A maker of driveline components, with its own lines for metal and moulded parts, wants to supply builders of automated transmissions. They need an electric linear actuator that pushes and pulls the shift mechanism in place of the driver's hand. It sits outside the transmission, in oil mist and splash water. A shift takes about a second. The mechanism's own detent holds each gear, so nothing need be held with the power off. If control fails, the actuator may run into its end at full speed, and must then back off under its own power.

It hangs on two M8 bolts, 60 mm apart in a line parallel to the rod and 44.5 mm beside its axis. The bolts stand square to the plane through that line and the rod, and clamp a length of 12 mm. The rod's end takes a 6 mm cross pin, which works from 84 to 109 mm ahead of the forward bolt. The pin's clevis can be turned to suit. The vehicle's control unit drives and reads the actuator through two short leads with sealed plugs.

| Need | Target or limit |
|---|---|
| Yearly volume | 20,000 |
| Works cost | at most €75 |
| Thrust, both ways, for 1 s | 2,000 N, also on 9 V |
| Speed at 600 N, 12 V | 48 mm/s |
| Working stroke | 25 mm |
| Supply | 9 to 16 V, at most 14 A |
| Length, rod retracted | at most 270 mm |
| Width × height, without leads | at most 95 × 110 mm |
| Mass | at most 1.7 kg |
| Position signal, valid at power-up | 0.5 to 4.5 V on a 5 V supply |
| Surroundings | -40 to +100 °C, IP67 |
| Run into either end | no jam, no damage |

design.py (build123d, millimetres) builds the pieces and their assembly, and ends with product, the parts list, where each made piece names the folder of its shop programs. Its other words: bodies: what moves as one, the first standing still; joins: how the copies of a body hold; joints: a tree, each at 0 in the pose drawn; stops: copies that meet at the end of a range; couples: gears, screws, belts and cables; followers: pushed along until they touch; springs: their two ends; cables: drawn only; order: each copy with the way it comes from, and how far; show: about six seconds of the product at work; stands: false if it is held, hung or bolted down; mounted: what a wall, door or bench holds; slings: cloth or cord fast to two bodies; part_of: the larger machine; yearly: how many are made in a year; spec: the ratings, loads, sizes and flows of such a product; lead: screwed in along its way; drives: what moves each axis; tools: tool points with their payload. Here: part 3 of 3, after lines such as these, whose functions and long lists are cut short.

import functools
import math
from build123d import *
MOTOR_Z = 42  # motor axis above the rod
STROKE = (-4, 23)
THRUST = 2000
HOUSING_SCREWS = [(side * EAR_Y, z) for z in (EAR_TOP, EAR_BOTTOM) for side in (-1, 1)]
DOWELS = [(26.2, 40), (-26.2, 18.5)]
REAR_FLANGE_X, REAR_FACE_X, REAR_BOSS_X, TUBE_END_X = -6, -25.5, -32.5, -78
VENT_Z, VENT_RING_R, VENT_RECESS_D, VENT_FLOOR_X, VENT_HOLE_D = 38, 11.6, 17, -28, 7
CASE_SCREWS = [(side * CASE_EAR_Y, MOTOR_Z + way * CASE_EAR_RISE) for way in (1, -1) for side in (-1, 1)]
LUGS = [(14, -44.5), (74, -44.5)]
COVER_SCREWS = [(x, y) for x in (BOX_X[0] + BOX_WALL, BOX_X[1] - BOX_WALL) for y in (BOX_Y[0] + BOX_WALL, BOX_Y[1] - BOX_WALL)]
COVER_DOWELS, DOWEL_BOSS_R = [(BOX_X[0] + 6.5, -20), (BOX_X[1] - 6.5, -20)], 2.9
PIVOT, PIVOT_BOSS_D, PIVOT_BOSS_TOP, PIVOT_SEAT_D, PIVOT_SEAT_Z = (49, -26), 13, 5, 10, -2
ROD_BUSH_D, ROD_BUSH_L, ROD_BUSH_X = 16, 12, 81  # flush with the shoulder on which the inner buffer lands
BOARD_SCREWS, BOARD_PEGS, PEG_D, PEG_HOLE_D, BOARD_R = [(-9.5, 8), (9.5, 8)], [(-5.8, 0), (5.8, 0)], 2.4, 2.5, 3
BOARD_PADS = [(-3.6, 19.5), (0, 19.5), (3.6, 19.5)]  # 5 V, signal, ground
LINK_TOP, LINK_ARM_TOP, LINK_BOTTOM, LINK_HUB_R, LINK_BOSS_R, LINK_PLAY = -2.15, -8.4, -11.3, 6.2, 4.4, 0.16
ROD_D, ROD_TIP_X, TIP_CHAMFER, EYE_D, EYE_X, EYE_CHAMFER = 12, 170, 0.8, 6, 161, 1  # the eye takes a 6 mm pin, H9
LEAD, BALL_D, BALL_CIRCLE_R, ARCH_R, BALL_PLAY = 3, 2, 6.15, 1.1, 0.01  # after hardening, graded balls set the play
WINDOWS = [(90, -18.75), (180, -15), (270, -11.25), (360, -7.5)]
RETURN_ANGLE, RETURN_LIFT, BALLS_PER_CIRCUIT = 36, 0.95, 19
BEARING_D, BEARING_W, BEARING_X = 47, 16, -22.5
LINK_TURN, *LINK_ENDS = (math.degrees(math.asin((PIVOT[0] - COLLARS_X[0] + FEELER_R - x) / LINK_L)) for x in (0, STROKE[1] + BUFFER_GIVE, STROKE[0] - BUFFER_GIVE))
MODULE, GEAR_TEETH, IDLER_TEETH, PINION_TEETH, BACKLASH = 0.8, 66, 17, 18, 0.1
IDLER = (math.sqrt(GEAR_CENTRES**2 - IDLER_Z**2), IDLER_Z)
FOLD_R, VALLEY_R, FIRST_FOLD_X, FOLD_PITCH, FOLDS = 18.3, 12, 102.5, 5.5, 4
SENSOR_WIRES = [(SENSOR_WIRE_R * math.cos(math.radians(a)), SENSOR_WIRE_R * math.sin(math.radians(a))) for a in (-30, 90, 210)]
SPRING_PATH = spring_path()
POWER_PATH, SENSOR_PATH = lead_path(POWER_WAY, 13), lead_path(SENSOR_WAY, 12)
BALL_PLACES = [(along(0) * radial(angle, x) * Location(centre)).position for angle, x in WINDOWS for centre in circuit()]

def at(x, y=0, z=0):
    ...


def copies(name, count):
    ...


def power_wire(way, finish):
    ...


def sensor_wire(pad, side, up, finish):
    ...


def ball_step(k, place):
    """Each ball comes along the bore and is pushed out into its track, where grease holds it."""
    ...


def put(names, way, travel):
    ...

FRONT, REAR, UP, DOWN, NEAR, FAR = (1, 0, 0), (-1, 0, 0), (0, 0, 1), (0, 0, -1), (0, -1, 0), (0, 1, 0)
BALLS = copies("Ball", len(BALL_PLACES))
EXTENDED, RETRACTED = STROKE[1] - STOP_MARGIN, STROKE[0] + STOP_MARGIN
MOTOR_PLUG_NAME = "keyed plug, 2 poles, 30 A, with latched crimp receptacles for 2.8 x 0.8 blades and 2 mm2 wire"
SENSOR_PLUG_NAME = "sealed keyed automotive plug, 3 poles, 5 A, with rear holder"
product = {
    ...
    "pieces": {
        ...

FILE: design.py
        "Vent": {"bought": "snap-in membrane vent for a 7 mm hole, IP67", "material": "PBT-GF30", "finish": "#55575a plastic", "grams": 0.8},
        "Vent O-ring": {"bought": "ORING 8x1.5"},
        "Large clamp": {"bought": "stepless ear clamp 30.1, band 5 x 0.6", "material": "stainless steel 304", "finish": "stainless steel"},
        "Small clamp": {"bought": "stepless ear clamp 18.5, band 7 x 0.6", "material": "stainless steel 304", "finish": "stainless steel"},
        "Motor plug": {"bought": MOTOR_PLUG_NAME, "material": "PBT-GF30", "finish": "black plastic", "grams": 0.4},
        "Receptacle": {"bought": MOTOR_PLUG_NAME, "material": "brass C260", "finish": "tin", "grams": 0.4},
        "Conduit clip": {"bought": "two-tooth retaining clip for corrugated conduit 8", "material": "PA6", "finish": "black plastic", "grams": 0.25},
        "Power conduit": {"bought": f"corrugated conduit 8 x 6, {POWER_PATH.length:.0f} long", "material": "PA6", "finish": "black plastic"},
        "Sensor conduit": {"bought": f"corrugated conduit 8 x 6, {SENSOR_PATH.length:.0f} long", "material": "PA6", "finish": "black plastic"},
        "Power plug": {"bought": "sealed keyed automotive plug, 2 poles, 30 A", "material": "PBT-GF30", "finish": "#26272a plastic", "grams": 5},
        "Sensor plug": {"bought": SENSOR_PLUG_NAME, "material": "PBT-GF30", "finish": "#222325 plastic", "grams": 7},
        "Sensor plug holder": {"bought": SENSOR_PLUG_NAME, "material": "PBT-GF30", "finish": "#c8781e plastic", "grams": 0.7},
    },
    # The balls circulate; they are listed with the nut
    "bodies": {
        "frame": ["Front housing-1"],
        "rod": ["Screw rod-1", "Guide pin-1", "Small clamp-1", *copies("Stop collar", 2), *copies("Buffer", 2), *copies("Collar pin", 2), *copies("Guide collar", 2)],
        "nut": ["Ball nut-1", "Main bearing inner ring-1", "Driven gear-1", "Key-1", "Shaft circlip-1", *copies("Deflector", len(WINDOWS)), *BALLS],
        "idler": ["Idler gear-1", "Idler bush-1"],
        "rotor": ["Motor shaft-1", "Pinion-1"],
        "link": ["Sensor link-1", "Magnet-1"],
    },
    "joins": [
        *[[name, "Front housing-1", "press"] for name in ("Rod bush-1", "Link pivot-1", *copies("Lug bush", len(LUGS)), *copies("Dowel", len(DOWELS)), *copies("Cover dowel", len(COVER_DOWELS)))],
        *[[name, "Screw rod-1", "press"] for name in ("Guide pin-1", *copies("Collar pin", 2), *copies("Buffer", 2))],
        *[[name, "Guide pin-1", "press"] for name in copies("Guide collar", 2)],
        ["Main bearing inner ring-1", "Ball nut-1", "press"],
        ["Idler pin-1", "Rear housing-1", "press"],
        ["Idler bush-1", "Idler gear-1", "press"],
        ["Pinion-1", "Motor shaft-1", "press"],
        ["Sensor link-1", "Magnet-1", "overmould"],
        ["Bore circlip-1", "Rear housing-1", "snap"],
        ["Shaft circlip-1", "Ball nut-1", "snap"],
        ["Vent-1", "Rear housing-1", "snap"],
        ["Power grommet-1", "Motor case-1", "press"],
        ["Sensor grommet-1", "Sensor cover-1", "press"],
        ["Conduit clip-1", "Power conduit-1", "snap"],
        ["Conduit clip-2", "Sensor conduit-1", "snap"],
        ["Power plug-1", "Power conduit-1", "press"],
        ["Sensor plug holder-1", "Sensor conduit-1", "press"],
        ["Large clamp-1", "Bellows-1", "crimp"],
        ["Bellows-1", "Front housing-1", "clamp"],
        *[[name, "Motor-1", "press"] for name in copies("Receptacle", 2)],  # spring contacts on the blades
    ],
    "joints": [
        {"name": "stroke", "type": "slide", "on": "frame", "moves": "rod", "at": at(ROD_BUSH_X), "axis": FRONT, "range": list(STROKE)},
        {"name": "nut", "type": "hinge", "on": "frame", "moves": "nut", "at": at(BEARING_X + BEARING_W / 2), "axis": FRONT},
        {"name": "idler", "type": "hinge", "on": "frame", "moves": "idler", "at": at(0, *IDLER), "axis": FRONT},
        {"name": "rotor", "type": "hinge", "on": "frame", "moves": "rotor", "at": at(0, 0, MOTOR_Z), "axis": FRONT},
        {"name": "link", "type": "hinge", "on": "frame", "moves": "link", "at": at(*PIVOT, LINK_ARM_TOP), "axis": UP, "range": [end - LINK_TURN for end in LINK_ENDS]},
    ],
    # A run into a stop at full speed (1.5 J) sinks a buffer by BUFFER_GIVE, at 6 kN; the collar's pin bears 11 kN and the balls 7.5 kN.
    "stops": [
        {"joint": "stroke", "at": STROKE[1], "between": ["Buffer-1", "Front housing-1"]},
        {"joint": "stroke", "at": STROKE[0], "between": ["Buffer-2", "Front housing-1"]},
    ],
    "couples": [
        {"follows": "nut", "drive": "stroke", "ratio": -360 / LEAD, "between": [BALLS[BALLS_PER_CIRCUIT // 2], "Screw rod-1"]},
        {"follows": "idler", "drive": "nut", "ratio": -GEAR_TEETH / IDLER_TEETH, "between": ["Idler gear-1", "Driven gear-1"]},
        {"follows": "rotor", "drive": "idler", "ratio": -IDLER_TEETH / PINION_TEETH, "between": ["Pinion-1", "Idler gear-1"]},
    ],
    "followers": [{"joint": "link", "between": ["Sensor link-1", "Stop collar-1"], "toward": -1}],
    "springs": [{"copy": "Link spring-1", "from": ["link", at(*(Vector(PIVOT) + SPRING_PATH @ 0))], "to": ["frame", at(*(Vector(PIVOT) + SPRING_PATH @ 1))]}],
    "slings": [["Bellows-1", "frame", "rod"]],  # a boot that is clamped to nose and rod, and never comes taut
    # At the rod: 0.315 N m x 66 / 18 x 0.92 x 2 pi x 0.9 / 3 mm = 2,000 N, with 11.4 A and 39% of the stall torque, at 33 mm/s on 12 V; at 600 N, 48 mm/s.
    # The limit of 14 A gives 2,450 N. On 9 V at 125 C, with the magnets 10% down, it still gives 2,200 N.
    # Full thrust is a rating for the second that a shift takes, not for steady running
    "drives": [{"joint": "stroke", "by": ["Motor-1", "Motor shaft-1"], "rated": THRUST, "peak": 2450, "speed": 48, "brake": False}],
    "tools": [{"on": "Screw rod-1", "at": at(EYE_X), "payload_kg": 0}],
    # Motor rail: 12 V (9 to 16 V), 11.4 A at full thrust, from the H-bridge of the vehicle's control unit, which limits it to 14 A, and whose fuse
    #   and relay cut the drive; two 2 mm2 wires run from the power plug to the motor plug. There is no brake: the transmission's detent holds
    #   a gear, and the relay's rest contacts short the motor, so that even 2,000 N drives the rod back at only 15 mm/s.
    # Sensor rail: 5 V, 10 mA, from the same unit; three 0.5 mm2 wires (5 V, signal, ground) run from the sensor plug to the board's pads.
    #   The finished actuator is zeroed and spanned through that plug, to 0.5 and 4.5 V at its two stops.
    "cables": [
        power_wire(-1, "red plastic"),
        power_wire(1, "black plastic"),
        *[sensor_wire(pad, *place, finish) for pad, place, finish in zip(BOARD_PADS, SENSOR_WIRES, ("red plastic", "yellow plastic", "black plastic"))],
    ],
    "order": [
        {"put": ["Rear housing-1"]},

        {"group": "screw unit", "steps": [
            {"put": ["Ball nut-1"]},
            *[put(f"Deflector-{k + 1}", (0, -math.sin(math.radians(angle)), math.cos(math.radians(angle))), 12) for k, (angle, _) in enumerate(WINDOWS)],
            put(["Main bearing inner ring-1", "Main bearing outer ring-1"], FRONT, 35),
            put("Key-1", NEAR, 8),
            # The balls are fed in a fixture, behind a loading arbor that the rod's tail then pushes out
            *[ball_step(k, place) for k, place in enumerate(BALL_PLACES)],
            {**put("Screw rod-1", FRONT, 78), "lead": LEAD, "at": at(0)},
            put("Guide pin-1", NEAR, 17),
            put("Guide collar-1", NEAR, 8),
            put("Guide collar-2", FAR, 8),
        ]},
        put("Idler pin-1", FRONT, 10),
        put("@screw unit", FRONT, 80),
        put("Bore circlip-1", FRONT, 180),
        put("Driven gear-1", FRONT, 180),
        put("Shaft circlip-1", FRONT, 170),
        put("Stop collar-1", FRONT, 130),
        put("Collar pin-1", NEAR, 22),
        put("Buffer-1", FRONT, 122),
        {"group": "idler", "steps": [{"put": ["Idler gear-1"]}, put("Idler bush-1", FRONT, 10)]},
        put("@idler", FRONT, 16),
        {"group": "motor unit", "steps": [
            {"put": ["Motor-1", "Motor shaft-1"]},
            put("Motor bracket-1", REAR, 22),
            put(copies("Motor screw", 2), REAR, 10),
            put("Pinion-1", REAR, 16),
        ]},
        put("@motor unit", FRONT, 25),
        put(copies("Bracket screw", 2), FRONT, 70),
        put("Housing seal-1", FRONT, 175),
        {"group": "front", "steps": [
            {"put": ["Front housing-1"]},
            put(copies("Lug bush", len(LUGS)), UP, 14),
            put("Rod bush-1", REAR, 96),
            put(copies("Dowel", len(DOWELS)), REAR, 6),
            put(copies("Cover dowel", len(COVER_DOWELS)), DOWN, 6),
            put("Link pivot-1", DOWN, 22),
        ]},
        put("@front", FRONT, 175),
        put(copies("Housing screw", len(HOUSING_SCREWS)), REAR, 36),
        put("Buffer-2", FRONT, 72),
        put("Stop collar-2", FRONT, 65),
        put("Collar pin-2", NEAR, 22),
        put("Motor support ring-1", FRONT, 14),
        put("Terminal holder-1", FRONT, 10),
        {"group": "case", "steps": [{"put": ["Motor case-1"]}, put("Case O-ring-1", REAR, 4)]},
        put("@case", FRONT, 152),
        put(copies("Case screw", len(CASE_SCREWS)), FRONT, 65),
        # Both leads are made up and tested beforehand, with grommet, conduit and plugs on their wires.
        {"group": "power lead", "steps": [
            {"put": ["Motor plug-1", *copies("Receptacle", 2)]},
            put("Power grommet-1", FRONT, 5),
            put("Power conduit-1", FRONT, 5),
            put("Power plug-1", POWER_PATH % 1, 12),
        ]},
        put("@power lead", FRONT, 22),
        put("Conduit clip-1", FAR, 16),
        {"group": "sensor link", "steps": [
            {"put": ["Magnet-1"]},
            put("Sensor link-1", UP, 14),  # not put on, but moulded round the magnet
            put("Link spring-1", UP, 8),
        ]},
        put("@sensor link", DOWN, 18),
        {"group": "sensor lead", "steps": [
            {"put": ["Sensor conduit-1"]},
            put("Sensor grommet-1", FAR, 5),
            put(["Sensor plug-1", "Sensor plug holder-1"], SENSOR_PATH % 1, 6),
        ]},
        # Cover, lead and board are joined and soldered on the bench, and are changed as one.
        {"group": "sensor", "steps": [
            {"put": ["Sensor cover-1"]},
            put("@sensor lead", NEAR, 22),
            put("Conduit clip-2", DOWN, 11),
            put("Sensor board-1", UP, 8),
            put(copies("Board screw", len(BOARD_SCREWS)), UP, 8),
            put("Cover O-ring-1", UP, 8),
        ]},
        put("@sensor", DOWN, 25),
        put(copies("Cover screw", len(COVER_SCREWS)), DOWN, 14),
        # The clamps go on open, and are crimped once the bellows sits on nose and rod
        {"group": "boot", "steps": [{"put": ["Bellows-1"]}, put("Large clamp-1", REAR, 9), put("Small clamp-1", FRONT, 8)]},
        put("@boot", FRONT, 88),
        {"group": "vent", "steps": [{"put": ["Vent-1"]}, put("Vent O-ring-1", FRONT, 8)]},
        put("@vent", REAR, 12),
    ],
    "show": [
        {"move": {"stroke": EXTENDED}, "seconds": 1.4},
        {"move": {"stroke": RETRACTED}, "seconds": 1.6},
        {"move": {"stroke": EXTENDED}, "seconds": 1.6},
        {"move": {"stroke": 0}, "seconds": 1.4},
    ],
    "spec": {
        "grams": 1450,
        "size": [ROD_TIP_X - TUBE_END_X, None, None],
        "volts": 12,
        "flows": [{"of": "air", "in": at(FIRST_FOLD_X, 0, VALLEY_R), "out": at(VENT_FLOOR_X, 0, VENT_Z), "bore": 1.2}],  # the bellows breathes through the vent
        "work": [{"drive": "rotor", "by": "motor", "out": "stroke", "travel": EXTENDED - RETRACTED, "newtons": THRUST, "rated": 385}],  # at the limit of 14 A
        "loads": [{"on": "Screw rod-1", "newtons": THRUST, "way": list(way), "at": at(EYE_X)} for way in (FRONT, REAR)],
    },
}
